Hi, we sell research robots from a catalogue to university labs and small automation shops, and they keep asking for a full-size humanoid: two legs, two arms with real hands, a head that sees. The typical job is to walk to a table, take a 10 kg tote (5 kg per hand), turn, and set it on the next table. Plan for grips between 800 and 1,100 mm above the floor, and a turn of at least 60° without moving the feet. It works indoors on flat floors. The catalogue will say 42 driven axes, fingers included, so please keep to that number.

It has to walk through a lab door 800 mm wide and 2,000 mm high. With its battery it may weigh 80 kg at most, and it must hang from a hoist while people set it up. Some things are fixed because our software and chargers exist already: the joints talk EtherCAT and the battery is 54 V. Reckon on 450 W on average, and 3 hours of work on a charge. A student should be able to change the battery without unplugging cables by hand. There must be a stop button on the robot and a radio stop, and both must cut power to the drives even if the software hangs.

We expect to build 100 a year. I'd like parts and assembly to stay under €60,000 a robot, so watch how much tooling and how many different joints you ask for. How it's made, and by whom, is up to you.

The designer's answer:

**What a tote asks of the joints**

1. **Load cases.** I size for the 80 kg limit plus the 10 kg tote.
   - Knee: in a crouch with the knee at 76° and the shank leaning 30°, the knee is 380 × sin 30° = 190 mm ahead of the ankle. On two legs that asks 90 × 9.81 / 2 × 0.19 = 84 N m.
   - Hip roll: on one leg, with the hips 200 mm apart, 90 × 9.81 × 0.1 = 88 N m.
   - Shoulder: with the upper arm upright and the forearm level, the load is 427 mm out: 5 × 9.81 × 0.427 = 20.9 N m.

2. **Sharing out 42 axes.** Six go to each leg, seven to each arm, six to each hand, two to the waist and two to the neck. Of these, 26 are rotary modules. The wrists and hands use 16 bought linear actuators.

**Quick legs, holding arms**

3. **Two kinds of gear.** A 100:1 strain wave gear in the legs would need 12,000 rpm from the motor at 120 rpm. It would also reflect (100 / 29.6)² = 11 times as much rotor inertia into each footfall as a 29.6:1 gear. The legs therefore get hollow planetary reducers:
   - Large module, Ø120 × 75, 29.6:1: hip roll and hip pitch (93 N m rated), and knee (120 N m). All peak at 375 N m.
   - Small module, Ø70 × 55, 39:1, 20 / 60 N m: hip yaw, ankles and neck.

   The arms need little speed but must hold a load when power is cut. They get Ø76 × 69 strain wave modules with a power-off brake: 0.8 × 100 = 80 N m at the output, against 33 N m from the load at full stretch, which leaves 47 N m for the arm's own weight. Waist roll has the same motor on a larger 160:1 gear, 60 / 160 N m. Four sizes for 26 joints keep the number of different parts, and so the cost, down.

4. **Separate bearings where the body hangs.** A small or strain wave module's output bearing takes 190 N m of tilting. A loaded lean puts an estimated 210 N m on the waist, and the hip drives can pass 375 N m through the yaw joint. The trunk and each leg therefore turn in crossed-roller bearings of their own, good for 710 and 630 N m. There the modules only supply torque.

**Keeping weight out of the swinging leg**

5. **Knee drive in the upper thigh.** A module at the knee is simpler. But its bought parts alone weigh 2.1 kg and would add 2.1 × (0.40² − 0.145²) = 0.29 kg m² about the hip. I put it 145 mm below the hip and drive the shank through a parallelogram with 60 mm levers. The price is force: at either end of the 150° travel the effective lever is 60 × cos 75° = 15.5 mm, so peak torque puts 375 / 0.0155 = 24 kN in the link.
   - The link's 18 × 10 mm shank sees 24,000 / 180 = 133 MPa and buckles at about 48 kN. Its eyes, Ø28 with an Ø18 bore, see 24,000 / (10 × 10) = 240 MPa when pulled.
   - On a crank held from one side, the output bearing would see about 24 + 2 × 0.65 / 0.082 = 40 kN equivalent, against 27 kN static. A stay therefore carries the crank pin's outer end back to the hip plate and takes half of that or more off the bearing.
   - Crank, stay, link and pins are 42CrMo4 steel.

6. **Two ankle drives in the shank.** One small module on the pitch axis gives 20 N m. Two in the upper shank, working the heel through rods, give 40 rated and 120 peak in pitch, and also make the roll. On one foot, 40 / 883 N lets the load stand 45 mm ahead of the ankle continuously, and 136 mm at peak. The rods' spherical bearings sit on Ø8 steel journals made in one piece with crank or heel shaft, so the rod force bends no screw. The heel journal sees 3.2 kN × 5.5 / 49.9 mm³ = 353 MPa at the end of the pitch travel without roll. The steel yields at about 700 MPa; the fatigue life of the journal's 0.2 mm root radius and of the knee link's eyes has still to be worked out.

7. **Hip offset.** Three crossing axes would ease the control, but the yaw bearing and the pitch barrel would occupy the same space. Bearing face at 46 mm, 2.5 mm of bracket and a 63.5 mm barrel radius set the pitch axis 112 mm below the roll axis.

**Hands that carry**

8. **Wrist and fingers.** Two 300 N push rods act together on each wrist: 2 × 300 × 0.022 = 13 N m in pitch, against 5 × 9.81 × 0.125 = 6.1 N m. Each finger actuator pushes 100 N at 8 mm, or 0.8 N m. With the hand pointing down, four fingers hooked under a Ø20 handle carry it about 35 mm from the knuckle, as the palm keeps it from coming closer: 49 / 4 × 0.035 = 0.43 N m each. Rubber pads on palms and fingertips add grip.

**Energy and a stop that needs no software**

9. **Power.** The 54 V, 31.5 Ah pack stores 1,700 Wh. Its 90 cells, which must hold 5.25 Ah each, make it 150 mm deep, so its cover stands out from the back, but less far than the pelvis cover. It slides into the chest from behind onto a blind-mate dock. Two transistor switches in series feed the drives. Each has its own contact of the stop button, and the radio receiver opens them without the computers.

10. **Cables.** Wires run through 13 mm hollow shafts. In the arms they lie loose, so each twists by itself. Heavy AWG12 leads chain the three large modules of each leg.

**Making 100 a year**

11. **Process by family.**
    - Housings, rotor shafts and flanges are turned aluminium, with their seats on one axis.
    - Load-bearing brackets and frames are milled from billet, in 7075 except for the torso sides and head carrier, which are 6061. Casting tools would be spread over only 100 or 200 pieces a year, and the shapes stay open to change. Inside corners carry cutter radii.
    - Large shells are moulded ABS, 2.5 mm thick, with drafted skins, bosses and ribs. Nine moulds make eleven shells, since shin and shoe serve both legs.
    - Small covers are printed in PA12 powder, which allows honeycombs and snap barbs without tools.
    - Trays, panels and rubber pads are laser-cut.

**Bought in:** motors, reducers, bearings, brakes, encoder rings, linear actuators, battery, computers, cameras and lidar.

**Assembly**
1. Build each module on the bench.
2. Fit the hip modules to the pelvis, then hang the finished legs on the pitch drives.
3. Fit waist, torso frame, boards and computers.
4. Add the arms, threading the wires at each joint, then the neck and head.
5. Slide in the battery and close the shells.

**Service:** two M3 screws free the battery cover and two more the pack.

**Check against the brief**
- 42 axes and 54 V: met.
- EtherCAT: met at the 26 rotary joints, missed at the 16 wrist and hand actuators. Those talk RS485 through an EtherCAT board in each forearm. That board must show the software each actuator as an EtherCAT axis of its own; the cycle time is to be tested.
- 5 kg a hand at 800 to 1,100 mm: met for the joint torques, with the wrists near straight and the handles lying across the palms, up to 427 mm ahead of the shoulder; the grip itself is to be tested. The shoulder's 30 N m rating leaves 9.1 N m for forearm and hand, enough for 3.5 kg centred 0.26 m out. At full stretch the load alone asks 5 × 9.81 × 0.667 = 33 N m, so that is for seconds only.
- Turn of 60°: met, ±90°.
- Door: met, 1,740 mm high and about 520 mm wide with the arms straight down.
- 80 kg: the pieces together are estimated at 78 kg. To be weighed; the new wrist actuators and longer forearms must fit into the 2 kg left.
- Hoist: met, two M8 lifting eyes on the shoulder bridge; by DIN 580 each bears 140 kg pulled straight up.
- 3 h at 450 W: met by the sum with a new pack, to be tested. The work takes 3 × 450 = 1,350 Wh. A 7.5 kg pack of just that size would fall short as soon as it aged. This one weighs a quarter more, and with 80 % of its capacity left it still stores 0.8 × 1,700 = 1,360 Wh. That is under 1 % over, before losses, so the capacity at which a pack must be replaced has to be worked out.
- Battery change: met, no cable to unplug.
- Stop button and radio stop: met in the circuit, response to be tested. The legs, neck and wrists have no brakes, so a standing robot sinks when stopped, and a loaded wrist may give way. Off the hoist it therefore works inside a fence that stands 4 m beyond the floor it works on. With the arms up it measures 1.39 + 0.78 = 2.17 m, and tipping over its toes, 0.18 m ahead of the ankle, it reaches 2.35 m. The tote may land 0.6 m farther out. The controller keeps the robot's walk to 1 m/s, so a second's delay in pressing the stop adds 1 m: 3.95 m in all. The tote's 0.6 m and the second are assumed, to be tested. Whether labs and shops have that room, also round a door, must be asked of the buyer. Whoever holds the radio stop presses it if the robot leaves that floor, and the gate stays locked until the robot is down and its drives are off. Holding the load in a bent wrist through a stop is missed: the wrist actuators need power-off brakes that hold 400 N each. With the hand bent 63° toward the palm the rods' lever shrinks to 11.6 mm, and the load alone asks 6.1 / (2 × 0.0116) = 263 N; a 7° tilt sideways and the hand's own weight bring one rod to an estimated 335 N. That also exceeds its 300 N rating, so the new actuators need a higher one. With the rod drawn in, only 143 − 108 − 25 = 10 mm is left between the actuator's case and its lower ball, too little for a brake. Which actuator has one, how much longer the forearm gets and what that asks of the shoulder have still to be worked out.
- A head that sees: three fisheye cameras and a depth camera are in it; finding tote and table is to be tested.
- Walking and balance on flat floors: to be tested.
- 100 a year: processes chosen for it; output to be tested.
- €60,000: not costed; quotes and assembly hours must be added up before release. Four module sizes, shared left and right parts, nine moulds and printed small covers serve it.

**Trade-offs and open points**
- The large reducer must reach 120 / (5 × 29.6) = 81 % efficiency and the small one 20 / (0.6 × 39) = 85 %. Both are to be tested.
- Full ±20° ankle roll is available only from −65° to +5° of pitch; ±8° remains at +30°. There one crank nears dead centre, so the controller also caps its torque to keep rod and journals within the 3.2 kN above. With full roll at −65° and at +5° the short rod just touches shin shell or crank, so the controller stops short of both until shell and crank are cut back there.
- Both loads held far out to one side in a lean ask up to an estimated 150 N m of the waist roll, above its 60 N m rating. A stop there leaves only the brake's 0.8 × 160 = 128 N m, so the robot doesn't even pass through that pose: the controller draws the loads in first to stay below 100 N m, which keeps a fifth of the brake's hold for errors in the estimate. Leans above 60 N m it may pass through, not hold.

**To do next**, all of it before release (the model that follows has none of this yet)
1. Find wrist actuators with brakes and a higher rating, and redraw the forearms for them.
2. Write the forearm boards' firmware and test its cycle time.
3. Program the controller's limits on walking speed, ankles and waist.

design.py (build123d, millimetres) builds the pieces and their assembly, and ends with product, the parts list, where each made piece names the folder of its shop programs. Its other words: bodies: what moves as one, the first standing still; joins: how the copies of a body hold; joints: a tree, each at 0 in the pose drawn; loops: pins that close a linkage; couples: gears, screws, belts and cables; order: each copy with the way it comes from, and how far; show: about six seconds of the product at work; yearly: how many are made in a year; spec: the ratings, loads, sizes and flows of such a product; drives: what moves each axis; tools: tool points with their payload; balances: it walks, flies, swims or balances; harnesses: wires and cables with their ends, holds and runs, cut to length. Part 1 of 6:

FILE: design.py
"""MagicBot Gen1: a full-size biped with 42 driven axes."""
import math
from bisect import bisect
from collections import defaultdict, namedtuple
from contextlib import contextmanager
from functools import cache
from itertools import accumulate

from build123d import *


# ---------------------------------------------------------------- skeleton
HEADING = 90  # the links are drawn facing -y, their left at +x; the robot stands turned to face +x
HIP_X, HIP_Z, HIP_DROP = 100, 960, 112  # roll axis with straight legs, and down to the pitch axis
THIGH, SHANK, ANKLE_Z, ANKLE_DROP = 400, 380, 68, 18
WAIST_Z, WAIST_SEAM = 1040, 1112
SHOULDER_X, SHOULDER_Y, SHOULDER_Z = 205, 6, 1390
UPPER_ARM, ELBOW_AHEAD, FOREARM, WRIST_OUT = 250, 10, 292, 10
NECK_Y, HEAD_Z, HEIGHT = 6, 1580, 1740

AXES = {
    "waist roll": (-20, 20, 60, 160, 24),  # the strain wave modules' motor on a gear of the next size, 160:1
    "waist yaw": (-90, 90, 32.9, 90, 39),
    "neck yaw": (-60, 60, 20, 60, 100), "neck pitch": (-20, 20, 20, 60, 100),
    "shoulder pitch": (-158, 158, 30, 66, 30), "shoulder roll": (-10, 165, 30, 66, 30),
    "shoulder yaw": (-150, 150, 32.9, 90, 39), "elbow": (-10, 127, 32.9, 90, 39),
    "forearm yaw": (-167, 167, 32.9, 90, 39),
    "wrist pitch": (-26, 26, 13, 33, 50), "wrist roll": (-63, 49, 14, 36, 46),  # two rods of 300 / 750 N at 116 mm/s
    "hip roll": (-20, 30, 93, 375, 120), "hip yaw": (-15, 30, 20, 60, 120),
    "hip pitch": (-120, 40, 93, 375, 120), "knee": (0, 150, 120, 375, 120),
    "ankle pitch": (-75, 30, 40, 120, 100), "ankle roll": (-20, 20, 40, 120, 100),  # two modules of 20 / 60 N m
}
POSE = {
    "hip pitch": (-4, -4), "knee": (14, 14), "ankle pitch": (-10, -10),
    "shoulder pitch": (6, 6), "shoulder roll": (9, 9), "shoulder yaw": (70, 80), "elbow": (20, 30), "forearm yaw": (-85, -85),
}

# ---------------------------------------------------------------- skin
# Rows: height, inner and outer x, front and back y, fullness (back, front), y of the widest line
WALL, SEAM = 2.5, 0.6
LAP, LAP_WALLS = 2.5, (1.1, 1.4)  # one half of a moulded shell laps under the other: how far, and the depths of rebate and lip under the skin
WEB, WEB_GAP, WEB_ROOT = 1.6, 12, 1.25  # the two webs of a shell's bracket, and their radius at wall and floor
SKIN_DRAFT, RIB_DRAFT, SHUT_OFF = 0.04, 0.011, 0.075  # slopes of the moulded shells from their partings, and of the edges where cavity and core shut


def polar(r, angle, about=(0, 0)):
    return about[0] + r * math.cos(math.radians(angle)), about[1] + r * math.sin(math.radians(angle))


def bolt_circle(d, count, first=0, about=(0, 0)):
    return [polar(d / 2, first + 360 * k / count, about) for k in range(count)]


def centred(*rows):
    return [(z, -half, half, *rest) for z, half, *rest in rows]


HEAD_ROWS = centred((1514, 42, -84, 20, (2.2, 3), -20), (1532, 55, -93, 48, (2.2, 3), -12), (1562, 67, -99, 70, (2.2, 2.6), -6),
                    (1605, 78, -103, 88, 2.3, -4), (HEIGHT, 83, -103, 96, 2.25, -3))
CROWN = 88
TORSO_ROWS = centred((WAIST_SEAM + 1, 122, -100, 86, (3.6, 2.9), -6), (1180, 128, -107, 100, (4, 2.8), -6), (1260, 139, -116, 108, (4, 2.7), -6),
                     (1335, 148, -122, 110, (4, 2.7), -6), (1385, 154, -117, 108, (3.8, 3.2), -6), (1425, 158, -96, 100, (3, 3.2), -4),
                     (1450, 156, -66, 91, (2.3, 2.5), 0), (1463, 126, -57, 84, 2.2, 1), (1477, 94, -49, 75, 2.1, 2),
                     (1497, 62, -43, 63, 2, 6), (1520, 50, -41, 57, 2, 6), (1566, 52, -44, 62, 2, 6))
BELLY_ROWS = centred((992, 104, -96, 78, (3.6, 2.5), -6), (1030, 120, -104, 84, (3.6, 2.7), -6), (1062, 124, -103, 87, (3.6, 2.9), -6),
                     (1085, 121, -101, 85, (3.6, 2.9), -6), (WAIST_SEAM, 122, -100, 86, (3.6, 2.9), -6))
SHOULDER_ROWS = [(-101, -50, 50, -53, 53, 3.2, 0), (-60, -54, 52, -55, 55, 3.6, 0), (-15, -84, 53, -56, 56, 3.6, 0), (20, -112, 51, -55, 55, 3.6, 0),
                 (42, -124, 42, -47, 47, 3.2, 0), (55, -124, 22, -34, 34, 2.8, 0), (62, -110, -14, -17, 17, 2.4, 0)]
UPPER_ARM_ROWS = centred((-276, 49, -46, 45, (4.5, 3), -2), (-190, 50, -49, 49, (3.8, 2.8), -2), (-102, 52, -50, 50, (3.2, 3), -2))
FOREARM_ROWS = [(-300, -20, 34, -24, 24, 3.5, 0), (-280, -26, 42, -36, 36, 3.5, 0), (-200, -40, 49, -45, 45, 3.5, 0), (-130, -46, 51, -49, 49, 3.5, 0), (-58, -46, 49, -48, 48, 3.5, 0)]
THIGH_ROWS = [(-432, -57, 57, -60, 62, (4.5, 3.8), 2), (-358, -59, 59, -67, 72, (4.5, 3.8), 3), (-290, -63, 62, -72, 78, (4.5, 4.1), 3), (-195, -70, 67, -78, 84, (4.2, 4.6), 3), (-90, -70, 70, -81, 90, (4, 4.6), 5),
              (-10, -68, 69, -73, 88, (3.8, 4.2), 6), (35, -62, 62, -56, 72, 3.8, 6), (56, -55, 55, -36, 50, 4, 6), (63, -49, 49, -20, 32, 4, 6)]
SHIN_ROWS = centred((-388, 34, -27, 22, 3.4, -2), (-310, 37, -35, 32, (4, 3), -2), (-235, 46, -46, 47, (5.5, 3), -2), (-185, 50, -52, 51, (5.5, 3), -2), (-100, 50, -56, 52, (5.5, 2.9), -2),
                    (-40, 49, -63, 48, (5, 2.8), -2), (-5, 48, -68, 44, (4.5, 2.9), -2), (35, 45, -58, 36, (4, 3.4), -2), (60, 40, -36, 24, (4, 3.6), -2))
CALF_ROWS = centred((-235, 50.3, -46, 47, (8, 3), -2)) + SHIN_ROWS[3:]  # its hem stays wide round the ankle rods
SHIN_BACK = 30  # the rear edge of the shin shell's ears
OPEN_SHIN_ROWS = [(z, x0, x1, front, -0.8 * front, (10 if z > -120 else 5, n[1] if isinstance(n, tuple) else n), mid) for z, x0, x1, front, _, n, mid in SHIN_ROWS]
PALM_ROWS = [(-153, -14, 18.5, -44, 44, 5.5, 1), (-110, -20, 22, -44, 44, 4.4, 1), (-70, -22, 22, -41, 41, 3.6, 0), (-50, -22, 21, -35, 35, 3, 0), (-40, -20, 20, -22, 22, 2.2, 0)]
# Facets: the bearing that they face, and three stations of their arc (distance from the axis, height)
BREAST = (-90, (126, 1318), (105, 1385), (68, 1456))
FLANKS = [(bearing, (132, 1040), (123, 1180), (156, 1360)) for bearing in (-46, -134)]
FOREARM_EDGES = [(bearing, (42, -295), (54.5, -160), (53.5, -50)) for bearing in (-50, 50)]
INNER_THIGH = (-158, (72, -330), (79.5, -145), (70, 40))
# Rows along the foot from the toe: y, both x, underside and top, fullness, height of the widest line
SHOE_ROWS = centred((-175, 15, -4, 24, 2.6, 12), (-168, 29, -16, 33, 2.8, 12), (-148, 41, -26, 40, 3, 12), (-105, 47, -30, 47, 3, 12), (-50, 44, -36, 56, 3.3, 12),
                    (10, 43, -40, 80, 3.6, 12), (45, 39, -40, 82, 3.8, 12), (63, 28, -34, 74, 3.6, 12), (70, 14, -20, 52, 3, 12))

# ---------------------------------------------------------------- joint modules, insides
# A module's origin is the middle of its mounting face; the output points to +z and the inlet plug to +y.
TUBE_D, TUBE_BORE, SHAFT_BORE = 15, 13, 16  # the wires run through the encoder tube
TUBE_SEAT, RING_SEAT = 16, 14.4  # its ends: pressed into the output flange, and under the encoder ring
ROTOR_BEARING = (20, 27, 4)  # 6704
JOURNAL, BEARING_SEAT = 20.01, 27.02  # the inner rings are pressed on, the outer ones bonded
FLATS, FLATS_LONG = 18.4, 5  # on the end of the rotor shaft, for the gear
PILOT_D, PILOT_H = 20, 2  # on both faces of an output flange: one centres the link, the other the reducer
NOSE, SEAL_H = 2, 3  # the output bearing reaches so far into the bracket, and its seal stands before it
MOTOR_TRACKS, OUTPUT_TRACKS = (30, 44), (16, 29)  # nonius rings of 32 and 31 pole pairs, for the iC-MU200 and the iC-MU
PLATE_T, ENCODER_GAP, BOARD_T = 3, 4, 1.6
SOCKET_H, PEG_D, PEG_BACK, PEG_X = 7.4, 3, 4.6, 2.35  # right-angled Micro-Fit headers, and their pegs from the mouth
CATCH_H, LATCH_H = 1.4, 3  # over the header: its catch, and the latch of its plug
PLUG_SLOT, INLET_MOUTH, OUTLET_MOUTH = 22, 6, -15  # socket A opens so far inside the rim of the board, socket B toward the axis
POWER_MOUTHS, POWER_SOCKET_H = (29, -24), 8.4  # of the right-angled XT60 inlet and outlet on the large board
HEAT_PAD, HEAT_PAD_T = (24, 42.5, -20, 20, 4), 0.5  # under the transistors of the large board
SLIP, PRESS, SNUG, ROOM = 0.04, 0.03, 0.02, 0.4  # on the diameter: pilots and pins that run, press fits, seats of bolted bearings and of dowels, pockets round a module
TIGHT, EASY = 0.06, 0.12  # press fits that nothing else secures; plugs that screws hold
DOWEL_PLAY = 0.2  # in an output bearing, which its seats centre, the dowels only pass; in a reducer they bear in radial slots, this much longer either way


class Module(namedtuple("Module", "name d seat bore bearing gear hub plate sump web motor stator gap brake teeth wave mount_d mount_n mount_m mount_l key_l flange out_d out_m out_l pin_l pin_at cover_n cover_m board")):
    z_gear = property(lambda m: -m.bearing - m.gear)
    z_hub = property(lambda m: m.hub - m.bearing)  # the hub of the reducer's output reaches into the output bearing
    z_floor = property(lambda m: m.z_gear - m.sump)  # and its planets into the web
    z_shaft = property(lambda m: m.z_floor + (7.5 if m.gear > 11 else 6.5))
    z_web = property(lambda m: m.z_gear - m.web)
    z_plate = property(lambda m: m.z_web - m.motor - 2)
    z_rings = property(lambda m: m.z_plate - PLATE_T - m.brake)
    z_board = property(lambda m: m.z_rings - ENCODER_GAP)
    length = property(lambda m: BOARD_T + SOCKET_H - m.z_board)
    face = property(lambda m: m.seat + 1)  # the output face stands 1 clear of the bracket
    spigot = property(lambda m: m.flange + 8)
    hub_d = property(lambda m: m.out_d + 11)
    sump_d = property(lambda m: m.mount_d - m.mount_m - 2)
    winding = property(lambda m: 3 if m.d > 100 else 2)
    mount_holes = property(lambda m: bolt_circle(m.mount_d, m.mount_n, 0 if m.mount_n % 4 else 180 / m.mount_n))
    out_holes = property(lambda m: bolt_circle(m.out_d, 6))
    key_at = property(lambda m: (0, -m.mount_d / 2))  # one dowel keys bracket, bearing, gear ring, housing and stator
    key_top = property(lambda m: m.seat - (3 if m.d > 100 else 2))
    drive_pins = property(lambda m: [polar(m.out_d / 2, a) for a in m.pin_at])  # they take the torque from the reducer to the link
    pin_proud = property(lambda m: 4 if m.d > 100 else 3)
    lift = property(lambda m: m.pin_proud + 0.3)  # a link that comes from the side passes over them
    cover_holes = property(lambda m: bolt_circle((m.d + m.stator) / 2, m.cover_n, 45 if m.cover_n == 4 else 0))
    posts = property(lambda m: [polar(m.board / 2 - 3.5, a) for a in range(45, 360, 90 if m.d > 100 else 180)])
    phase_pins = property(lambda m: [polar(47.5, a) for a in (-15, 0, 15)] if m.d > 100 else [polar(26.5, a) for a in (-18.5, 0, 18.5)])

    @property
    def ratio(m):
        """Wolfrom trains: stepped planets roll in the fixed ring and drive the output ring. teeth: module, sun, planet, its second step, number of planets.
        wave: ratio and pitch diameter of a strain wave gear."""
        if m.wave:
            return -m.wave[0]
        _, sun, planet, step, _ = m.teeth
        fixed, output = sun + 2 * planet, sun + planet + step
        return (1 + fixed / sun) / (1 - fixed * step / (output * planet))


LARGE = Module("Large", d=120, seat=8, bore=114, bearing=11, gear=15, hub=5, plate=8, sump=2, web=7, motor=24, stator=108, gap=88, brake=0, teeth=(1.25, 23, 25, 20, 4), wave=None,
               mount_d=105, mount_n=8, mount_m=4, mount_l=35, key_l=45, flange=80, out_d=54, out_m=6, out_l=25, pin_l=26, pin_at=(210, 330), cover_n=6, cover_m=3, board=104)
SMALL = Module("Small", d=70, seat=5, bore=65, bearing=7, gear=11, hub=0, plate=5, sump=1, web=6, motor=13, stator=60, gap=44, brake=0, teeth=(0.6, 40, 20, 18, 8), wave=None,
               mount_d=58, mount_n=6, mount_m=3, mount_l=25, key_l=32, flange=42, out_d=31, out_m=4, out_l=20, pin_l=20, pin_at=(210, 330), cover_n=4, cover_m=2.5, board=58)
WAVE = SMALL._replace(name="Wave", d=76, bore=70, gear=15, plate=5.5, sump=0, motor=16, stator=66, brake=7, teeth=None, wave=(100, 52), mount_d=62, mount_l=30, key_l=36)
WAIST = WAVE._replace(name="Waist", d=80, bore=76, wave=(160, 63.5), mount_d=70, mount_n=12, key_l=32, pin_at=(30, 150, 210, 330))  # all that lies behind its gear is the Wave module's
STATOR_KEY = 10  # its gear ring lies outside the stator, which has a dowel of its own, so long
BRAKE_D, BRAKE_SCREWS, BRAKE_PINS = 50, bolt_circle(54, 2, 135), [polar(25, a) for a in (165, 172)]
BRAKE_PILOT, BRAKE_SUNK, BRAKE_COUNTER = 45, 1, 0.8  # its steel counter plate is centred in the bearing plate
BRAKE_DISC, BRAKE_LIFT, BRAKE_SPLINE = (42, 1), 0.15, 24.4
SLEEVE_OD, RING_HUB = 22.2, 3.4  # the hubs behind the rear rotor bearing seat on its inner ring alone; length of the encoder ring's

# ---------------------------------------------------------------- pelvis and legs; side views are (y, z) from the link's own joint
PELVIS_FRONT, PELVIS_BACK, PELVIS_TAIL = 53, 75, 146
HIP_FLANGE, PELVIS_SCREWS = PELVIS_FRONT - 1, [(x, 1005) for x in (-38, 38)]
HUB_Z, HUB_SIZE, HUB_POSTS = 966, (76, 54), [(x, z) for x in (-33, 33) for z in (-23, 23)]
YAW_SEAT = -29  # mounting face of the hip yaw module
YAW_FLANGE = YAW_SEAT - SMALL.face
HIP_BEARING, HIP_BEARING_Z = (40, 63, 86), (-46, -33)  # bore, raceway and outside: it carries the leg, and the yaw module only turns it
HIP_RIM_SCREWS, HIP_HUB_SCREWS = bolt_circle(78, 12), [polar(23.5, side * a) for side in (-1, 1) for a in range(40, 141, 25)]
HIP_CAP_SCREWS, HIP_WAY, HIP_TIE = [(x, 22) for x in (-37.5, 37.5)], 12.5, -42
PITCH_SEAT, BARREL_D = 35, 127
HIP_PLATE = (PITCH_SEAT + LARGE.face, PITCH_SEAT + LARGE.face + 14)
KNEE_DRIVE, KNEE_SEAT = (0, -145), 17
THIGH_POSTS = [(-46, -94), (-44, -201), (-22, -226), (44, -70)]
THIGH_BAR, THIGH_FRONT = (60, -86), (-46, -290)  # where the shell halves are screwed on
CLIP_T, CLIP_BARREL = 0.5, 3  # leaf and threaded barrel of the clip nut on a shell's front bracket
TONGUE, SHANK_HALF = 16, 26  # half widths of the thigh frame at the knee, and of the shank frame
KNEE_LEVER = polar(60, -75)  # the same on crank and shank: a parallelogram
KNEE_CRANK_X, KNEE_LINK_X = (KNEE_SEAT + LARGE.face, 34), (34.5, 44.5)
KNEE_STAY_X, TRUNNION, STAY_PAD = (44.7, 50.7), (20, 25), 61  # the stay carries the crank pin's outer end to a trunnion of the hip plate: that and its hardened ring
KNEE_CHEEK, THIGH_DOWELS = 32, [(52, -81), (-33, -213.5)]  # the outer face of the shank's fork, close beside the link
KNEE_PIN, LINK_PIN, ANKLE_PIN, WASHER_T = 20, 16, 10, 2
LINK_EYE, LINK_WIDE = 14, 18
KNEE_GRIP = KNEE_PIN - SLIP - PRESS  # the pin is pressed into the thigh, and the shank turns on it
ANKLE_DRIVES = {-1: (-4, -104), 1: (-4, -177)}  # by the side that the output faces
ANKLE_LEVER = polar(32, 22)
ANKLE_SEAT = 25  # so far out that the long rod passes the lower module's cover at full roll
ANKLE_CRANK_X = (ANKLE_SEAT + SMALL.face, ANKLE_SEAT + SMALL.face + 5)
ROD_WIDE, ROD_FACES = 10, (-1.5, 6.5)  # the faces of a rod's shank, outward from the line of its balls
Ball = namedtuple("Ball", "d wide ring ring_wide eye")  # a spherical plain bearing, and the radius of the rod's eye round it
CRANK_BALL, HEEL_BALL = Ball(13, 8, 16, 5, 11), Ball(16, 11, 19, 6, 12)  # GE8E, and the wider GEG8E, which tilts with the foot
BALL_BORE, BALL_CHAMFER, BALL_SEAT = 8, 0.3, 10.6  # a ball is clamped between a shoulder and a washer, so small that its tilted ring passes them
BALL_JOURNAL, JOURNAL_ROOT, JOURNAL_LEAD = BALL_BORE - SNUG, 0.2, 0.4  # of one piece with crank and heel shaft: diameter, radius at the shoulder and lead-in
BALL_SPIGOT, JOURNAL_SHORT, CRANK_SHOULDER = 1, 1.3, 0.5  # the washer reaches so far into the ball, and the journal ends so far inside it
HEEL_HALF, CLEVIS_HALF, CROSS_HALF, CROSS_LONG = 30, 11, 12, 13
HEEL_D, HEEL_EYE = 16, 12  # the heel shaft in the clevis, and the radius of the eye round it
HEEL_HOLLOW = (64, (39, 26 - SHANK))  # in the back of the shank's fork: shaft and eye lie in it with the toes down
SHIN_SCREWS, SHANK_FRONT, CALF_SCREW = (-262, -322), -16, (30, -140.5)
SOLE_T, FOOT_T, FOOT_RIBS = 10, 6, [(-140, 36, 6), (-100, 10, 12)]  # ribs: from, to, height
FOOT_SCREWS, SHOE_POSTS = [(0, y) for y in (-34, -8, 8, 32)], [(0, -150), (-34.5, -116), (34.5, -116)]
NOTCH, NOTCH_FLOOR = 46, -97
FRONT_MESH, REAR_MESH = ((-80, -96), (-22, -72)), ((63, -181), (9, -274))

# ---------------------------------------------------------------- torso and head, in heights above the floor
BASE_Z = (WAIST_SEAM + 1, WAIST_SEAM + 11)
# Like a leg on its yaw axis, the trunk stands in a bearing of its own on each waist axis: bore, raceway and outside, and its faces from the module's
WAIST_BEARING, WAIST_BEARING_Z = (40, 68, 96), (4, 17)
WAIST_PILOT, WAIST_RIM_SCREWS, WAIST_HUB_SCREWS = 80, bolt_circle(87, 8, 22.5), bolt_circle(52, 8, 22.5)
WAIST_ROLL_SEAT, WAIST_SEAT, WAIST_HALF = HIP_FLANGE + WAIST_BEARING_Z[1], BASE_Z[0] - WAIST_BEARING_Z[1], WAIST_BEARING[2] / 2
BELLY_TIP = ((-100, 1008), (-80, 991))  # the facet that the waist camera looks through
BELLY_SCREWS = {way: [(SHOULDER_Y + way * y, WAIST_SEAT + 1) for y in (6, 18)] for way in (-1, 1)}
WAIST_CAMERA = 34  # its back, behind that facet
SIDE_X, SIDE_HALF, TORSO_HALF = (102, 110), 45, 150
ARM_FLANGE = 148
BRIDGE_Z, EYE_X, EYE_Z = (1434, 1442), 118, 1467
NECK_SEAT = BRIDGE_Z[1] - SMALL.seat
TRAY_Z, PANEL_Y = (1186, 1192), (SHOULDER_Y - SIDE_HALF - 3, SHOULDER_Y - SIDE_HALF)
BATTERY_HALF, BATTERY_Y, BATTERY_TOP = 100, (-36, 114), 1342  # 15 x 6 cells of 21700 in two tiers
BATTERY_KEYS = [(x - 15, x + 15, 1202, 1212) for x in (-62, 62)]  # they enter the computer panel
DOCK_AT, DOCK_SIZE, DOCK_BLADE = (37, 33.5), (16, 44, 14), 10  # the pack slides over the dock and onto its two blades and six signal pins
DOCK_LEADS = 10  # the signal leads leave so far before and behind the power leads
DOCK_SCREWS = [(DOCK_AT[0], DOCK_AT[1] + y) for y in (-17, 17)]
COVER_Y, COVER_SCREWS = 136, [(x, 1206) for x in (-24, 24)]
POWER_AT, POWER_SIZE, POWER_POSTS = (0, 23, 1133), (144, 118), [(x, y) for x in (-66, 66) for y in (-52, 30)] + [(0, 30), (0, -52)]
PORT_Z, PORT_WALL, PORT_FLAPS = (1130, 1160), {"Port flap": (87.1, 93.9), "Charge flap": (86.1, 93.1)}, {"Port flap": (-24, 66), "Charge flap": (-66, -28)}
SIDE_VENTS = range(1273, 1298, 6)  # slots across the seam under each arm
ARM_HOLE = [(0, -66, 30), (58, -30, 40), (58, 29.5, 38), (38, 41, 0), (22, 62.3, 8), (0, 64.2, 0), (-28, 62, 12), (-58, 37, 20), (-58, -30, 40)]  # about the shoulder's axis; it blunts the shells' edges
SHELL_SEAT, SHELL_Y, SHELL_SCREWS = SIDE_X[1] + 0.5, 22, (1131, 1258)
COMPUTERS = {"Perception computer": (-52, 1268, 96, 80, 30), "Motion computer": (52, 1268, 96, 72, 22)}  # x, z, wide, high, deep
LIDAR = Plane((0, 85, 1438), x_dir=(-1, 0, 0), z_dir=(0, *polar(1, 24)))
BUTTONS = {"Stop button": (-52, 8), "Power switch": (52, 8)}
NECK_PITCH_SEAT, NECK_WALL, FACE_Y = 22, 21, (-47, -44)
FISHEYES, SCREEN_Z, CHIN_CAMERA_Z = [(-28, 1586), (0, 1586), (28, 1586)], 1636, 1550
USB_HUB_T = 22  # between face plate and screen
HELMET_SCREWS = (1602, 1670)  # below and above the screen

# ---------------------------------------------------------------- arms, from each link's own joint
ROLL_SEAT = -34
ROLL_COLLAR = (84, 10)  # diameter and height of the collar round the roll module, which stiffens its seat
YOKE_Y, YOKE_Z = (ROLL_SEAT - WAVE.face - 10, ROLL_SEAT - WAVE.face), (-97, -86)
CAP_HALF, CAP_LOW, DISC_D, DISC_Y = 39, -60, 60, 55
CAP_CORNER, ARM_PANEL = 14, 4  # radius of the cap's lower corners; the arm's outer panel begins so far from its axis
SHOULDER_SCREWS = [(x, -92) for x in (-14, 14)]
SLEEVE_D, PLUG_T = 84, 12
SLEEVE_END = -WAVE.length - 1 - PLUG_T
ELBOW_SEAT, ELBOW_BASE = 28, (-50, -40)
ELBOW_RIB = (7, -22)  # down the back of the elbow module, it stiffens the seat: its thickness, and its end below the axis
ELBOW_CHEEK = (ELBOW_SEAT + WAVE.face, ELBOW_SEAT + WAVE.face + 8)
WIRE_WAY, ELBOW_TIE = 6.2, (5.7, -25)
WRIST_TOP, WRIST_LEVER = (-15, 11, -152), (-24, 15.5, -3)  # the faces that the push rods' balls sit on
WRIST_BALL_D, WRIST_COLLARS = 12, (6.5, 5.3)  # from a ball's centre to its seat, and to the screw's head
WRIST_CROSS, WRIST_FORK, WRIST_PIN = (8, 11, 5.5), 13, 5  # half sizes of cross and fork, and the pin's diameter
WRIST_HOLLOW = (-13.5, 1, 5.5)  # in the hand yoke's levers: the forearm's fork lies in it with the hand bent and tilted
WRIST_BOARD, WRIST_BOARD_Z, WRIST_POSTS = (40, 76), -213, [(-7, 34), (7, -34)]
WRIST_SOCKET, FOREARM_SCREWS = 10.5, (-163, -256)

# ---------------------------------------------------------------- hands, from the wrist; a digit is drawn from its knuckle, its back toward +x
CUFF_Z, PALM_PLATE, KNUCKLE_Z = (-39, -25), (-3, 2), -146
FINGERS = {"index": (-31.5, "Fingertip"), "middle": (-10.5, "Long fingertip"), "ring": (10.5, "Fingertip"), "little": (31.5, "Short fingertip")}
PHALANX = {"Finger phalanx": 42, "Thumb phalanx": 27}
TIPS = {"Long fingertip": 50, "Fingertip": 44, "Short fingertip": 32, "Thumb tip": 28}
FINGER_HALF, LUG_HALF, FINGER_PIN, FINGER_PLAY = 8.5, 4, 2.5, 0.2
FINGER_GRIP, FINGER_EYE = 2.48, 2.55  # holes that hold a knurled pin, and reamed ones that turn on a pin
CURL, CURLED = 80, 12  # travel of a knuckle, and its angle as drawn
PUSH_X, MICRO, MICRO_NOSE = 8, (12, 42), 15  # the actuator's line, its section and length, and its end
LINK_BASE, LINK_TIP = polar(6, 140), polar(5.5, 40)
THUMB_HUB, THUMB_KNUCKLE, THUMB_LEAN = (-17, -27, -66), (-15, -73, -108), 30
HAND_BOARD, HAND_BOARD_Z, HAND_POSTS = (56, 24), -63, [(-22, 7), (22, 7)]
HAND_SOCKETS = [9 * k - 22.5 for k in range(6)]
PALM_SCREWS = [(0, -116), (21, -100)]
GRIP_T, TIP_GRIP, TIP_LAND = 2, (9, 14), (-5.4, 12)  # rubber pads: thickness; a fingertip's size, and its land's x and distance from the tip
PALM_LAND = -21.3

# ---------------------------------------------------------------- sockets, from pin 1 on
PAIRS = ("TXP", "TXN", "RXP", "RXN")


def data_pins(port):
    """One EtherCAT port."""
    return [f"{port}_{line}" for line in PAIRS]


def bus_pins(port, plus="+54V"):
    """Drive power and one EtherCAT port on a two-row socket."""
    return [plus, plus, *data_pins(port)[:2], "GND", "GND", *data_pins(port)[2:]]


def serial_pins(plus):
    return [plus, "GND", "RS485_A", "RS485_B"]


LIMB_SOCKETS = {"J2": ("PELVIS", (-62.5, -22)), "J3": ("LEFT", (60, -41)), "J4": ("RIGHT", (-60, -41)), "J5": ("NECK", (36, -52))}  # on the power board
LEG_SOCKETS = {"J14": ("+54V_LEFT_LEG", (-20, -28)), "J15": ("+54V_RIGHT_LEG", (-40, -28))}
LEG_FUSE = (-2.25, 15.6)  # from its socket to the peg of its holder
NETWORK_SOCKETS = (56, 39)
MOTION_PINS = ["+12V", "GND", "PAIR1", "STOPPED", *(line for port in ("PELVIS", "RIGHT", "NECK", "LEFT", "LAN1") for line in data_pins(port))]
PERCEPTION_PINS = ["+12V_GPU", "+12V_GPU", "GND", "GND", "VBUS", "USB_DM", "USB_DP", "GND", *data_pins("LAN2")]
PANEL_PINS = ["+12V", "RUN_A", "+12V", "RUN_B", "STANDBY", "ON"]  # a contact of the stop button for each channel, and the power switch
PACK_PINS, CHARGE_PINS = ["CAN_H", "CAN_L", "CAN_GND"], ["PACK_NTC", "CHARGE_OK", "SENSE_GND"]  # from the pack's isolated side, to the motion computer and to the charger
LINK_PINS = [f"LINK{k}_{line}" for k in range(4) for line in ("DP", "DM")]  # gigabit Ethernet between the two computers
USB_PINS = ["VBUS", "USB_DM", "USB_DP", "GND"]
USB3_PINS = [*USB_PINS, *data_pins("USB")[:2], "GND", *data_pins("USB")[2:], "VBUS"]
PAIR_CABLE = {"kind": "2x0.05 screened twisted pair robot cable", "d": 1.8}  # 100 ohms for EtherCAT and Ethernet, 90 for USB
BARE_PAIR = {"kind": "2x0.05 unscreened twisted pair robot cable", "d": 1.2}  # no screen or jacket, where a hollow shaft twists it by 150 degrees or more
MOUNT, MOUNT_H, PANEL_TIES = 10, 3, (1212, 1322)
SADDLE_H, SADDLE_SCREW = 4.5, 12
SHANK_WAY, THUMB_WAY = (-34, -140.5), -49.5
# Free lengths of each harness from plug to hold to plug
LENGTHS = {
    "hip roll": [80], "hip yaw": [125], "left hip power": [157, 153], "right hip power": [152, 153], "left hip pitch": [135], "right hip pitch": [130], "knee": [135, 80, 160, 140, 160],
    "left lower ankle": [145, 50, 165, 150], "right lower ankle": [180, 50, 170, 150], "upper ankle": [80],
    "shoulder pitch": [100, 115, 95], "shoulder roll": [125], "shoulder yaw": [125, 160], "elbow": [70], "forearm yaw": [105, 140], "wrist": [60],
    "front wrist lead": [70], "rear wrist lead": [70], "hand": [100], "index lead": [15], "middle lead": [13], "thumb lead": [105], "swing lead": [45], "ring lead": [13],
    "little lead": [15], "waist roll": [55], "waist yaw": [120], "motion computer": [105], "perception computer": [80],
    "speaker": [50], "perception fan": [40], "motion fan": [33], "neck yaw": [90, 115, 80], "neck pitch": [120, 80], "head": [230, 165], "fisheye 1": [25],
    "fisheye 2": [23], "fisheye 3": [25], "microphones": [95], "lidar": [185], "buttons": [100, 115, 85, 85, 180], "battery": [77],
    "chin camera": [55], "screen": [33], "trunk": [70, 260, 70, 58, 125, 275, 65, 40, 90, 90], "computer link": [65], "pack data": [150], "charge data": [65],
}


# ---------------------------------------------------------------- lofts
UPRIGHT = Plane((0, 0, 0), x_dir=(0, 0, 1), z_dir=(0, 1, 0))
LENGTHWISE = Plane((0, 0, 0), x_dir=(0, 1, 0), z_dir=(0, 0, 1))


def cross_section(x, y0, y1, z0, z1, n, mid):
    """Points round the outline across X at x: y0 to y1 wide at height mid, z0 to z1 high. n: 2 an ellipse, 6 nearly square."""
    y, half, points = (y0 + y1) / 2, (y1 - y0) / 2, []
    for way, high, power in zip((1, -1), (z1 - mid, z0 - mid), n):
        turns = [k * math.pi / 400 for k in range(401)]
        radii = [(abs(math.cos(t)) ** power + abs(math.sin(t)) ** power) ** (-1 / power) for t in turns]
        fine = [(x, y + way * half * r * math.cos(t), mid + high * r * math.sin(t)) for t, r in zip(turns, radii)]
        run = [0, *accumulate(math.dist(a, b) for a, b in zip(fine, fine[1:]))]
        spots = [(bisect(run, s := run[-1] * k / 28) - 1, s) for k in range(28)]
        points += [Vector(fine[i]) + (Vector(fine[i + 1]) - Vector(fine[i])) * ((s - run[i]) / (run[i + 1] - run[i])) for i, s in spots]
    return points[28:] + points[:29]


def domed(row, depth):
    """Rows that close the last row over that depth."""
    x, y0, y1, z0, z1, n, mid = row
    y = (y0 + y1) / 2
    return [(x - depth * (1 - math.sqrt(1 - f * f)), y + (y0 - y) * f, y + (y1 - y) * f, mid + (z0 - mid) * f, mid + (z1 - mid) * f, n, mid)
            for f in (1, 0.99, 0.97, 0.93, 0.87, 0.8, 0.7, 0.6, 0.5, 0.4, 0.3, 0.2, 0.12)]


def even(rows):
    """Rows at even steps, on curves that pass through the given ones and never overshoot them."""
    flat = [(*r[:5], *(r[5] if isinstance(r[5], tuple) else (r[5], r[5])), r[6]) for r in rows]
    steps = [math.hypot(b[0] - a[0], max(abs(v - u) for u, v in zip(a[1:5], b[1:5]))) for a, b in zip(flat, flat[1:])]
    rates = [[(v - u) / h for u, v in zip(a, b)] for a, b, h in zip(flat, flat[1:], steps)]
    slopes = [rates[0], *([2 * p * q / (p + q) if p * q > 0 else 0 for p, q in zip(a, b)] for a, b in zip(rates, rates[1:])), rates[-1]]
    out, count = [], min(max(round(sum(steps) / 6), 24), 90)
    for i in range(count):
        s, k = i * sum(steps) / (count - 1), 0
        while k < len(steps) - 1 and s > steps[k]:
            s, k = s - steps[k], k + 1
        t, h = s / steps[k], steps[k]
        r = [(1 + 2 * t) * (1 - t) ** 2 * a + t * (1 - t) ** 2 * h * p + t * t * (3 - 2 * t) * b + t * t * (t - 1) * h * q
             for a, b, p, q in zip(flat[k], flat[k + 1], slopes[k], slopes[k + 1])]
        out.append((*r[:5], (r[5], r[6]), r[7]))
    return out


@cache
def lofted(rows, wall, dome, shut, lengthwise, draft):
    rows = list(rows)
    if wall:
        rows[0] = (rows[0][0] + (wall if lengthwise else -1), *rows[0][1:])
        rows[-1] = (rows[-1][0] + (-wall if dome or shut or lengthwise else 1), *rows[-1][1:])
    if dome:
        rows = inset(rows, wall)
        rows = even(rows[:-1] + domed(rows[-1], dome - wall))
    else:
        rows = inset(even(rows), wall)
    plane = LENGTHWISE if lengthwise else UPRIGHT
    grid = [[plane.from_local_coords(p) for p in cross_section(*r)] for r in rows]
    side = Face.make_surface_from_array_of_points([[draft(p) for p in row] for row in grid] if draft else grid, tol=0.04 if draft is shin_draft else 0.12, min_deg=3, max_deg=3)
    solid = Solid(Shell([side, *(Face(Wire([rim])) for rim in side.edges() if rim.is_closed)]))
    return solid.fix()


def inset(rows, wall):
    near = [(rows[max(k - 1, 0)], rows[min(k + 1, len(rows) - 1)]) for k in range(len(rows))]
    return [(r[0], *(r[i] + wall * math.hypot(1, (b[i] - a[i]) / (b[0] - a[0])) * (1 if i % 2 else -1) for i in range(1, 5)), *r[5:]) for r, (a, b) in zip(rows, near)]


def thigh_draft(p):
    return Vector(p.X, p.Y * (1 - SKIN_DRAFT * abs(p.X) / 75), p.Z)


def shin_draft(p):
    return Vector(p.X * (1 + SKIN_DRAFT * p.Y / 36), p.Y, p.Z)


def shoe_draft(p):
    return Vector(p.X * (1 - SKIN_DRAFT * (p.Z - SOLE_T) / 60), p.Y * (1 - SKIN_DRAFT * (p.Z - SOLE_T) / 200), p.Z)


def torso_draft(p):
    return Vector(p.X * (1 - SKIN_DRAFT * (abs(p.Y - SHOULDER_Y) - 30) / 125), p.Y, p.Z)


def skin(rows, wall=0, dome=0, shut=False, lengthwise=False, draft=None):
    """A smooth solid through the rows. With wall: the room inside it, closed at both ends if lengthwise, or else open at the first row, and at the last unless that is shut or domed."""
    return lofted(tuple(rows), wall, dome, shut, lengthwise, draft)


# ---------------------------------------------------------------- sketches and features
X, Y, Z = Vector(1, 0, 0), Vector(0, 1, 0), Vector(0, 0, 1)
FAR = 400
SKETCH_PLANES = {"x": (Plane.YZ, 1), "y": (Plane.XZ, -1), "z": (Plane.XY, 1)}


def disc(d, at=(0, 0)):
    return Face(Wire.make_circle(d / 2, Plane((*at, 0))))


def outline(*corners):
    """A polygon of corners (u, v) or (u, v, radius)."""
    stops = []
    for before, corner, after in zip(corners[-1:] + corners, corners, corners[1:] + corners[:1]):
        p = Vector(*corner[:2])
        if len(corner) < 3 or not corner[2]:
            stops.append((p,))
            continue
        a, b = (Vector(*before[:2]) - p).normalized(), (Vector(*after[:2]) - p).normalized()
        half, r = math.acos(a.dot(b)) / 2, corner[2]
        stops.append((p + a * (r / math.tan(half)), p + (a + b).normalized() * (r / math.sin(half) - r), p + b * (r / math.tan(half))))
    return through(stops)


def belt(*circles):
    """The outline that runs anticlockwise round circles (u, v, radius); it passes inside those with a negative radius."""
    normals = []
    for a, b in zip(circles, circles[1:] + circles[:1]):
        normals.append(math.degrees(math.atan2(b[1] - a[1], b[0] - a[0]) - math.acos((a[2] - b[2]) / math.dist(a[:2], b[:2]))))
    stops = []
    for (u, v, r), come, go in zip(circles, normals[-1:] + normals, normals):
        sweep = (go - come) % 360 if r > 0 else -((come - go) % 360)
        stops.append(tuple(Vector(*polar(r, come + sweep * f, (u, v))) for f in ((0, 0.5, 1) if r else (0,))))
    return through(stops)


def through(stops):
    edges = []
    for stop, following in zip(stops, stops[1:] + stops[:1]):
        if len(stop) == 3:
            edges.append(Edge.make_three_point_arc(*stop))
        if (following[0] - stop[-1]).length > 1e-5:
            edges.append(Edge.make_line(stop[-1], following[0]))
    return Face(Wire(edges))


def rect(u0, u1, v0, v1, r=0):
    return outline((u0, v0, r), (u1, v0, r), (u1, v1, r), (u0, v1, r))


def slot(a, b, width):
    return belt((*a, width / 2), (*b, width / 2))


def both_sides(*corners):
    """A polygon that is symmetric in u, from the corners of its right half, going up."""
    return outline(*corners, *((-c[0], *c[1:]) for c in corners[::-1]))


def prism(faces, along, a, b):
    """Sketches drawn in (y, z) for "x", (x, z) for "y", (x, y) for "z", or on a plane, swept from a to b."""
    plane, sign = SKETCH_PLANES[along] if isinstance(along, str) else (along, 1)
    return [Solid.extrude(plane.offset(sign * a) * f, plane.z_dir * sign * (b - a)) for f in (faces if isinstance(faces, list) else [faces])]


def pad(faces, along, a, b):
    add(prism(faces, along, a, b))


def pocket(faces, along, a=-FAR, b=FAR):
    add(prism(faces, along, a, b), mode=Mode.SUBTRACT)


def trim(face, along, a=-FAR, b=FAR):
    add(prism(face, along, a, b), mode=Mode.INTERSECT)


def faceted(solid, facets, wall=0):
    """A facet is an upright arc that is swept across the skin; it leaves a crease all round."""
    for bearing, *stations in facets:
        arc = tuple(Vector(out - wall, z) for out, z in stations)
        across = Plane((0, 0, 0), x_dir=polar(1, bearing), z_dir=polar(1, bearing - 90))
        solid = solid.cut(*prism(through([arc, (Vector(FAR, arc[2].Y),), (Vector(FAR, arc[0].Y),)]), across, -FAR, FAR))
    return solid


def shell(rows, wall=WALL, facets=(), **ends):
    add(faceted(skin(rows, **ends), facets))
    add(faceted(skin(rows, wall, **ends), facets, 1.1 * wall), mode=Mode.SUBTRACT)


def pad_inside(faces, along, a, b, rows, wall=WALL / 2, **ends):
    """Bosses and ribs that run out in the wall of a shell."""
    for solid in prism(faces, along, a, b):
        add(solid.intersect(skin(rows, wall, **ends)).solids())


def groove(faces, along, a, b, rows, depth=SEAM, **ends):
    """A seam or a band that is sunk into the skin."""
    for solid in prism(faces, along, a, b):
        add(solid.cut(skin(rows, depth, **ends)).solids(), mode=Mode.SUBTRACT)


def fork_gap(half, root, mouth, corner, about=0):
    """The gap of a fork, flared at its mouth."""
    way = math.copysign(1, mouth - root)
    right = [(half, root, corner), (half, mouth - 3 * way, 0), (half + 1.5, mouth + way, 0)]
    return outline(*((about + u, v, r) for u, v, r in right), *((about - u, v, r) for u, v, r in right[::-1]))


def tapered(sketch, along, a, b, slope=RIB_DRAFT):
    """A drafted prism: sketch(more) is its section, grown by more."""
    plane, sign = SKETCH_PLANES[along]
    return Solid.make_loft([plane.offset(sign * level) * sketch(slope * abs(level - a)).outer_wire() for level in (a, b)], ruled=True)


def tab(face, way, z, along, tip, heel, root, deep, rows, facets, **ends):
    """A channel that reaches from the wall of a moulded shell to the frame; its webs stand so deep, or run out in the wall. Its seat, from tip to heel, has no draft."""
    def channel(more, lean):
        inner, outer, back = WEB_GAP / 2 - more, WEB_GAP / 2 + WEB + more, WALL + lean
        half = [(-lean, outer), (deep + more, outer), (deep + more, inner), (back, inner)]
        return outline(*((face + way * u, z + v) for u, v in half), *((face + way * u, z - v) for u, v in half[::-1]))

    def cove(side):
        """It rounds the corner between a web and the channel's floor."""
        dart = [(-0.5, -0.5, 0), (3, -0.2, 0), (0, 0, WEB_ROOT), (-0.2, 3, 0)]
        return lambda more, lean: outline(*((face + way * (WALL + lean + u), z + side * (WEB_GAP / 2 - more - v), r) for u, v, r in dart))

    def to_wall(section):
        seat = tapered(lambda more: section(more, 0), along, tip, heel)
        stem = tapered(lambda more: section(more + RIB_DRAFT * abs(heel - tip), more), along, heel, root)
        return (seat + stem).intersect(mid_wall).solids()

    mid_wall = faceted(skin(rows, WALL / 2, **ends), facets, WALL / 2)
    add(to_wall(channel))
    fillet([edge for edge in edges(Select.NEW) if all(WEB_GAP / 2 - 1 < abs((edge @ t).Z - z) for t in (0, 1)) and abs((edge @ 0).Z - (edge @ 1).Z) < 1], WEB_ROOT)
    add([*to_wall(cove(-1)), *to_wall(cove(1))])


def lap_joint(lip, along, middle, side, field, rows, **ends):
    """Ends the half on that side of a seam. Within field it has a lip that reaches under the other half, or else the rebate for that lip."""
    span = lambda a, b: sorted((middle + side * a, middle + side * b))
    if lip:
        beyond = prism(rect(-2 * HEIGHT, 2 * HEIGHT, -2 * HEIGHT, 2 * HEIGHT), along, *span(SEAM / 2, -FAR))[0]
        add(beyond.cut(*prism(field(0), along, *span(1, -LAP))[0].intersect(skin(rows, LAP_WALLS[1], **ends)).solids()), mode=Mode.SUBTRACT)
    else:
        add(prism(field(0.5), along, *span(-1, LAP + 0.3))[0].intersect(skin(rows, LAP_WALLS[0], **ends)).solids(), mode=Mode.SUBTRACT)


def boss(at, along, tip, root, rows, **ends):
    """A moulded boss for a 2.9 tapping screw, cored down to the wall."""
    add(tapered(lambda more: disc(6.2 + 2 * more, at), along, tip, root).intersect(skin(rows, WALL / 2, **ends)).solids())
    add(tapered(lambda more: disc(2.45 - 2 * more, at), along, tip, root).intersect(skin(rows, 1.2 * WALL, **ends)).solids(), mode=Mode.SUBTRACT)

def chamfered(*corners):
    """A lathe profile from corners (r, z) or (r, z, chamfer)."""
    points = []
    for before, corner, after in zip(corners[-1:] + corners, corners, corners[1:] + corners[:1]):
        for other in ((before, after) if len(corner) > 2 else (None,)):
            f = corner[2] / math.dist(corner[:2], other[:2]) if other else 0
            points.append(tuple(round(corner[i] + f * ((other or corner)[i] - corner[i]), 4) for i in (0, 1)))
    return points


def turn(profile, mode=Mode.ADD):
    revolve(Plane.XZ * outline(*profile), Axis.Z, mode=mode)


def ring(bore, d, z0, z1):
    turn([(bore / 2, z0), (d / 2, z0), (d / 2, z1), (bore / 2, z1)])


def honeycomb(u0, u1, v0, v1, pitch, web, keep=lambda u, v: True):
    """Six-sided holes in staggered rows, centred in the field."""
    rise, middle = pitch * math.sqrt(3) / 2, (u0 + u1) / 2
    reach = int((u1 - u0) / 2 / pitch) + 1
    spots = [(middle + (i + j % 2 / 2) * pitch, v0 + j * rise) for j in range(int((v1 - v0) / rise) + 1) for i in range(-reach, reach + 1)]
    return [outline(*bolt_circle((pitch - web) * 2 / math.sqrt(3), 6, 30, p)) for p in spots if u0 <= p[0] <= u1 and keep(*p)]


def slope(a, b):
    """The plane across the robot that runs from a to b, both (y, z)."""
    return Plane((0, *a), x_dir=X, z_dir=X.cross(Vector(0, b[0] - a[0], b[1] - a[1])))


def other_hand(part):
    with BuildPart() as p:
        add(part)
        mirror(about=Plane.YZ, mode=Mode.REPLACE)
    return p.part


# ---------------------------------------------------------------- the parts list and the assembly's records
PIECES, PLACES, WHERE, BODIES = {}, defaultdict(list), {}, {}
JOINTS, JOINS, LOOPS, COUPLES, DRIVES, TOOLS, HARNESSES = [], [], [], [], [], [], []
STEPS = [[]]
HOLES = defaultdict(dict)  # each piece's screw holes, in its own coordinates
Hole = namedtuple("Hole", "at way d depth kind thread")
PITCH = {2: 0.4, 2.5: 0.45, 3: 0.5, 4: 0.7, 5: 0.8, 6: 1, 8: 1.25}
CLEARANCE = {2: 2.4, 2.2: 2.6, 2.5: 2.9, 2.9: 3.4, 3: 3.4, 4: 4.5, 5: 5.5, 6: 6.6}
# Cap screws are of class 12.9, the other machine screws 10.9; all go in with medium thread locker.
STANDARD = {"Cap": "ISO4762 M", "Button": "ISO7380 M", "Flat": "ISO10642 M", "Tapping": "TAPPING "}
HEADS = {"Cap": {2: (3.8, 2), 2.5: (4.5, 2.5), 3: (5.5, 3), 4: (7, 4), 5: (8.5, 5), 6: (10, 6)}, "Button": {3: (5.7, 1.65), 4: (7.6, 2.2), 5: (9.5, 2.75)},
         "Flat": {3: (6.72, 1.86), 4: (8.96, 2.48), 5: (11.2, 3.1), 6: (13.44, 3.72)}, "Tapping": {2.2: (4.2, 1.8), 2.9: (5.5, 2.4)}}
COUNTERBORE = {2: 4.4, 2.2: 5, 2.5: 5.5, 2.9: 6.5, 3: 6.5, 4: 8, 5: 10, 6: 11}

ALLOY = dict(material="aluminium 7075-T6", finish="black anodised")
FRAME = dict(material="aluminium 6061-T6", finish="#1a1a1c anodised")
BRIGHT = dict(material="aluminium 7075-T6", finish="aluminium")
STEEL = dict(material="alloy steel 42CrMo4", finish="blackened steel")  # as sold, quenched and tempered to 30 HRC
SILVER = dict(material="PA12", finish="#b4b8c0 paint")
MOULDED = dict(SILVER, material="ABS")
BLACK = dict(material="PA12", finish="#17181a paint")
RUBBER = dict(material="rubber NR", finish="black rubber")
BOARD = dict(material="FR4", finish="green")


def made(name, stuff, **more):
    """Enters a made piece in the parts list. It is built once."""
    PIECES[name] = dict(folder=name.lower().replace(" ", "_"), **stuff, **more)
    return cache


def bought(name, what, finish="steel", **more):
    PIECES[name] = dict(bought=what, finish=finish, **more)
    return lambda function: function


def tapped(points, d, z0, z1):
    return [{"male": False, "d": d, "pitch": PITCH[d], "from": [*p, z0], "to": [*p, z1]} for p in points]


def piece_of(copy):
    return copy.rpartition("-")[0]


def listed(v):
    return [round(c, 4) + 0 for c in v]


def seen(place, point):
    return (place * Pos(Vector(point))).position


def aimed(place, way):
    return seen(place, way) - place.position


def facing(at, z, y=None):
    """The place at a point whose z, and y, point the given ways."""
    z = Vector(z).normalized()
    y = Vector(y) if y is not None else (Z if abs(z.Z) < 0.9 else Y)
    return Plane(Vector(at), x_dir=y.cross(z), z_dir=z).location


def reflected(place):
    flip = lambda v: Vector(-v.X, v.Y, v.Z)
    return facing(flip(place.position), flip(aimed(place, Z)), flip(aimed(place, Y)))


def join(a, b, how):
    JOINS.append([a, b, how])


@contextmanager
def aside(name):
    """The steps inside are done on the bench, as a group."""
    STEPS.append([])
    yield "@" + name
    steps = STEPS.pop()
    STEPS[-1].append({"group": name, "steps": steps})


def note_hole(copy, at, way, d, depth, kind, thread=0):
    back = WHERE[copy].inverse()
    hole = Hole(tuple(listed(seen(back, at))), tuple(listed(aimed(back, way))), d, round(depth, 3), kind, round(thread, 3))
    HOLES[piece_of(copy)].setdefault((*(round(c + 0.003, 1) for c in hole.at), d), hole)


def screw_holes(piece):
    """The hole feature of a piece: clearance holes, counterbores, countersinks, tapped and reamed holes for all the screws and dowels that the assembly puts through it."""
    tools = []
    for h in HOLES[piece].values():
        r = h.d / 2
        if h.kind == "countersink":
            profile = [(r, 0), (r - h.depth, h.depth), (0, h.depth)]
        elif h.kind == "tap" and h.thread < h.depth:
            core = r - PITCH[h.d] / 2
            profile = [(r, 0), (r, h.thread), (core, h.thread), (core, h.depth), (0, h.depth + 0.36 * core)]
        elif h.kind == "fit":
            profile = [(r, 0), (r, h.depth), (r - 0.1, h.depth), (r - 0.1, h.depth + 1), (0, h.depth + 1 + 0.36 * (r - 0.1))]
        else:
            profile = [(r, 0), (r, h.depth), (0, h.depth)]
        tools.append(Solid.revolve(Plane.XZ * outline((0, 0), *profile), 360, Axis.Z).moved(facing(h.at, h.way) * Rot(0, 0, 17)))
    if tools:
        add(tools, mode=Mode.SUBTRACT)


class Link:
    """A body, and the frame that its pieces are drawn in. Limbs are described once, for the left; side -1 reflects them."""

    def __init__(self, name, frame, side=1, prefix=""):
        self.name, self.frame, self.side, self.prefix = name, frame, side, prefix
        BODIES.setdefault(name, [])

    def place(self, local):
        return self.frame * (local if self.side > 0 else reflected(local))

    def point(self, p):
        p = Vector(p)
        return seen(self.frame, (self.side * p.X, p.Y, p.Z))

    def way(self, v):
        return self.point(v) - self.frame.position

    def at(self, local):
        return Link(self.name, self.place(local), self.side, self.prefix)

    def limb(self, side):
        return Link(self.name, self.frame, side, "left " if side > 0 else "right ")

    def joint(self, name, body, at, axis, angle=0, kind="hinge", **more):
        """A further body on a joint at that point, drawn turned by angle."""
        JOINTS.append({"name": self.prefix + name, "type": kind, "on": self.name, "moves": self.prefix + body, "at": listed(self.point(at)),
                       "axis": listed(self.way(axis) * (1 if kind == "slide" else self.side)), **more})
        return Link(self.prefix + body, self.place(Pos(Vector(at)) * Location((0, 0, 0), tuple(axis), angle)), self.side, self.prefix)

    def posed(self, axis_name):
        return POSE.get(axis_name, (0, 0))[self.side < 0]

    def axis(self, name, body, at, axis, zero=0):
        angle = self.posed(name)
        return self.joint(name, body, at, axis, zero + angle, range=[AXES[name][0] - angle, AXES[name][1] - angle])

    def drive(self, name, by, **more):
        _, _, rated, peak, rpm = AXES[name]
        DRIVES.append({"joint": self.prefix + name, "by": list(by), "rated": rated, "peak": peak, "speed": 6 * rpm, **more})

    def loop(self, other, at, axis, **more):
        LOOPS.append({"between": [self.name, other.name], "at": listed(self.point(at)), "axis": listed(self.way(axis)), **more})

    def has(self, piece, local=Location(), turn_over=None):
        """A copy on this body. A piece that serves both sides is turned over about turn_over on the right."""
        if piece + " left" in PIECES:
            piece += " left" if self.side > 0 else " right"
        place = self.place(local)
        if turn_over and self.side < 0:
            place *= Location((0, 0, 0), tuple(turn_over), 180)
        PLACES[piece].append(place)
        copy = f"{piece}-{len(PLACES[piece])}"
        WHERE[copy] = place
        BODIES[self.name].append(copy)
        return copy

    def step(self, copies, *moves):
        """A step of the order; moves lead from the place outward."""
        step = {"put": [copies] if isinstance(copies, str) else list(copies)}
        if len(moves) == 1:
            step.update({"from": listed(self.way(moves[0]).normalized()), "travel": round(Vector(moves[0]).length, 1)})
        elif moves:
            step["path"] = [listed(self.way(m)) for m in moves]
        STEPS[-1].append(step)

    def put(self, piece, *moves, at=Location(), turn_over=None, **joins):
        copy = self.has(piece, at, turn_over)
        self.step(copy, *moves)
        for how, other in joins.items():
            join(copy, other, how)
        return copy

    def screws(self, kind, d, length, seats, way, through, into, grip, sunk=0, tap_through=0, tap_past=0):
        """Screws whose heads bear at seats, sunk so deep in the first copy of through; they point along way and meet their thread after grip."""
        size = f"{d}x{length}"
        name = f"{kind} screw {'' if kind == 'Tapping' else 'M'}{size}"
        PIECES.setdefault(name, {"bought": STANDARD[kind] + size, "finish": "blackened steel"})
        through, down = [through] if isinstance(through, str) else through, self.way(way)
        for seat in map(self.point, seats):
            if sunk:
                note_hole(through[0], seat - down * sunk, down, COUNTERBORE[d], sunk, "counterbore")
            if kind == "Flat":
                note_hole(through[0], seat, down, *HEADS[kind][d], "countersink")
            for copy in through:
                note_hole(copy, seat, down, CLEARANCE[d], grip + 0.5, "clear")
            mouth, inside = seat + down * grip, length - grip
            if kind == "Tapping":
                note_hole(into, mouth, down, round(0.8 * d, 1), inside + 1, "clear")
            else:
                thread = tap_through or max(inside, tap_past) + 2 * PITCH[d]
                note_hole(into, mouth, down, d, tap_through or thread + 2 * PITCH[d], "tap", thread)
        self.step([self.has(name, facing(seat, -Vector(way))) for seat in seats], Vector(way) * -(length + sunk + 2))


def placed(piece, shape):
    return [shape.moved(place) for place in PLACES[piece]]


# ---------------------------------------------------------------- standard parts
def make_screw(kind, d, length):
    head, high = HEADS[kind][d]
    top = 0 if kind == "Flat" else high
    crown = {"Cap": [(d / 2, 0), (head / 2, 0), (head / 2, high)], "Flat": [(d / 2, -high), (head / 2, 0)]}.get(kind, [(d / 2, 0), (head / 2, 0), (head / 2, 0.3 * high), (0.28 * head, high)])
    with BuildPart() as p:
        turn([(0, -length), (d / 2, -length), *crown, (0, top)])
        pocket(outline(*bolt_circle((0.9 if kind == "Cap" else 0.7) * d, 6)), "z", top - 0.55 * high, top)
    return p.part


def make_ring(bore, d, width):
    with BuildPart() as p:
        ring(bore, d, 0, width)
    return p.part


def flanged_bush(bore, length, flange):
    with BuildPart() as p:
        ring(bore, bore + 2, -length, 0)
        ring(bore, flange, 0, 0.9)
    return p.part


def circlip(groove, d, thick):
    with BuildPart() as p:
        ring(groove, d, 0, thick)
        pocket(rect(-0.41 * groove, 0.41 * groove, 0, d), "z")
    return p.part


def turned(profile, piece=None):
    with BuildPart() as p:
        turn(profile)
        screw_holes(piece)
    return p.part


# ---------------------------------------------------------------- joint modules
def housing_profile(m):
    seat, rim = BEARING_SEAT / 2, -0.2  # the output bearing stands proud of the rim, so that the screws clamp it
    stop, floor = m.z_web - 1 - m.winding, m.z_web + ROTOR_BEARING[2]  # the shoulders for the stator's stack and for the rotor bearing
    back = [(m.d / 2, stop - 2), (WAVE.d / 2, stop - 4), (WAVE.d / 2, m.z_plate, 0.3)] if m is WAIST else [(m.d / 2, m.z_plate, 0.3)]
    return chamfered(((m.bore - SNUG) / 2, rim, 0.4), (m.d / 2, rim, 0.4), *back, (m.stator / 2, m.z_plate, 0.3), (m.stator / 2, stop), (m.stator / 2 - 1.2, stop),
                     (m.stator / 2 - 1.2, m.z_web), (seat, m.z_web, 0.3), (seat, floor), (seat - 0.8, floor), (seat - 0.8, m.z_floor),
                     *[(m.sump_d / 2, m.z_floor), (m.sump_d / 2, m.z_gear)] * bool(m.sump), ((m.bore - SNUG) / 2, m.z_gear))


def shaft_profile(m):
    journal, hub, front = JOURNAL / 2, m.gap / 2 - 4, m.z_web - m.winding
    top, end, back = m.z_shaft, m.z_rings - 1.4, m.z_plate + 3
    return chamfered((SHAFT_BORE / 2, top), (journal, top, 0.4), (journal, m.z_web), (journal + 0.8, m.z_web), (journal + 0.8, front), (hub + 1.5, front), (hub + 1.5, front - 1),
                     (hub, front - 1), (hub, front - 8, 0.4), (journal + 0.8, front - 8), (journal + 0.8, back), (journal, back), (journal, end, 0.3), (SHAFT_BORE / 2, end))


def flats(across):
    return [rect(*sorted((side * across / 2, side * 10.5)), -4.5, 4.5) for side in (-1, 1)]


def rotor_shaft(m):
    with BuildPart() as p:
        turn(shaft_profile(m))
        pocket(flats(FLATS), "z", m.z_shaft - FLATS_LONG, m.z_shaft)
        if m.brake:
            pocket(flats(FLATS), "z", -m.length, m.z_plate - PLATE_T)
    return p.part


def flange_profile(m):
    inner, pilot, top, end = (m.out_d + SNUG) / 2 - m.out_m, (PILOT_D - SLIP) / 2, m.face + PILOT_H, m.z_hub - PILOT_H
    seat, way = TUBE_SEAT / 2, TUBE_D / 2 + 0.1
    return chamfered((seat, top, 0.8), (pilot, top, 0.4), (pilot, m.face), (m.flange / 2, m.face, 0.3), (m.flange / 2, NOSE, 0.5), (inner, NOSE), (inner, m.z_hub + 0.5, 0.4), (pilot, m.z_hub + 0.5),
                     (pilot, end, 0.4), (way, end, 0.3), (way, m.z_hub), (seat, m.z_hub))


def tube_profile(m):
    seat, r, bore, top, end = (TUBE_SEAT + TIGHT) / 2, TUBE_D / 2, TUBE_BORE / 2, NOSE, m.z_rings - 2.7
    return chamfered((bore, top, 0.8), (seat, top), (seat, m.z_hub, 0.2), (r, m.z_hub), (r, end + 1), (RING_SEAT / 2, end + 1), (RING_SEAT / 2, end), (bore, end, 0.3))


def cover_profile(m):
    rim = m.z_plate - PLATE_T
    return chamfered((m.stator / 2, rim), (m.d / 2, rim, 0.3), (m.d / 2, -m.length, 1), (0, -m.length), (0, 1.5 - m.length), (m.stator / 2, 1.5 - m.length))


def cover(m):
    with BuildPart() as p:
        turn(cover_profile(m))
        half = PLUG_SLOT / 2  # the sockets are reached through the slot
        if m is LARGE:
            pocket(outline((half, -46, 4.5), (half, m.d), (-22, m.d), (-22, 26, 4.5), (-half, 26, 3), (-half, half, 3), (-30, half, 4.5), (-30, -half, 4.5), (-half, -half, 3), (-half, -46, 4.5)), "z", -m.length, m.z_board)
        else:
            pocket(rect(-half, half, -28, m.d, 4.5), "z", -m.length, m.z_board)
        screw_holes(f"{m.name} cover")
    return p.part
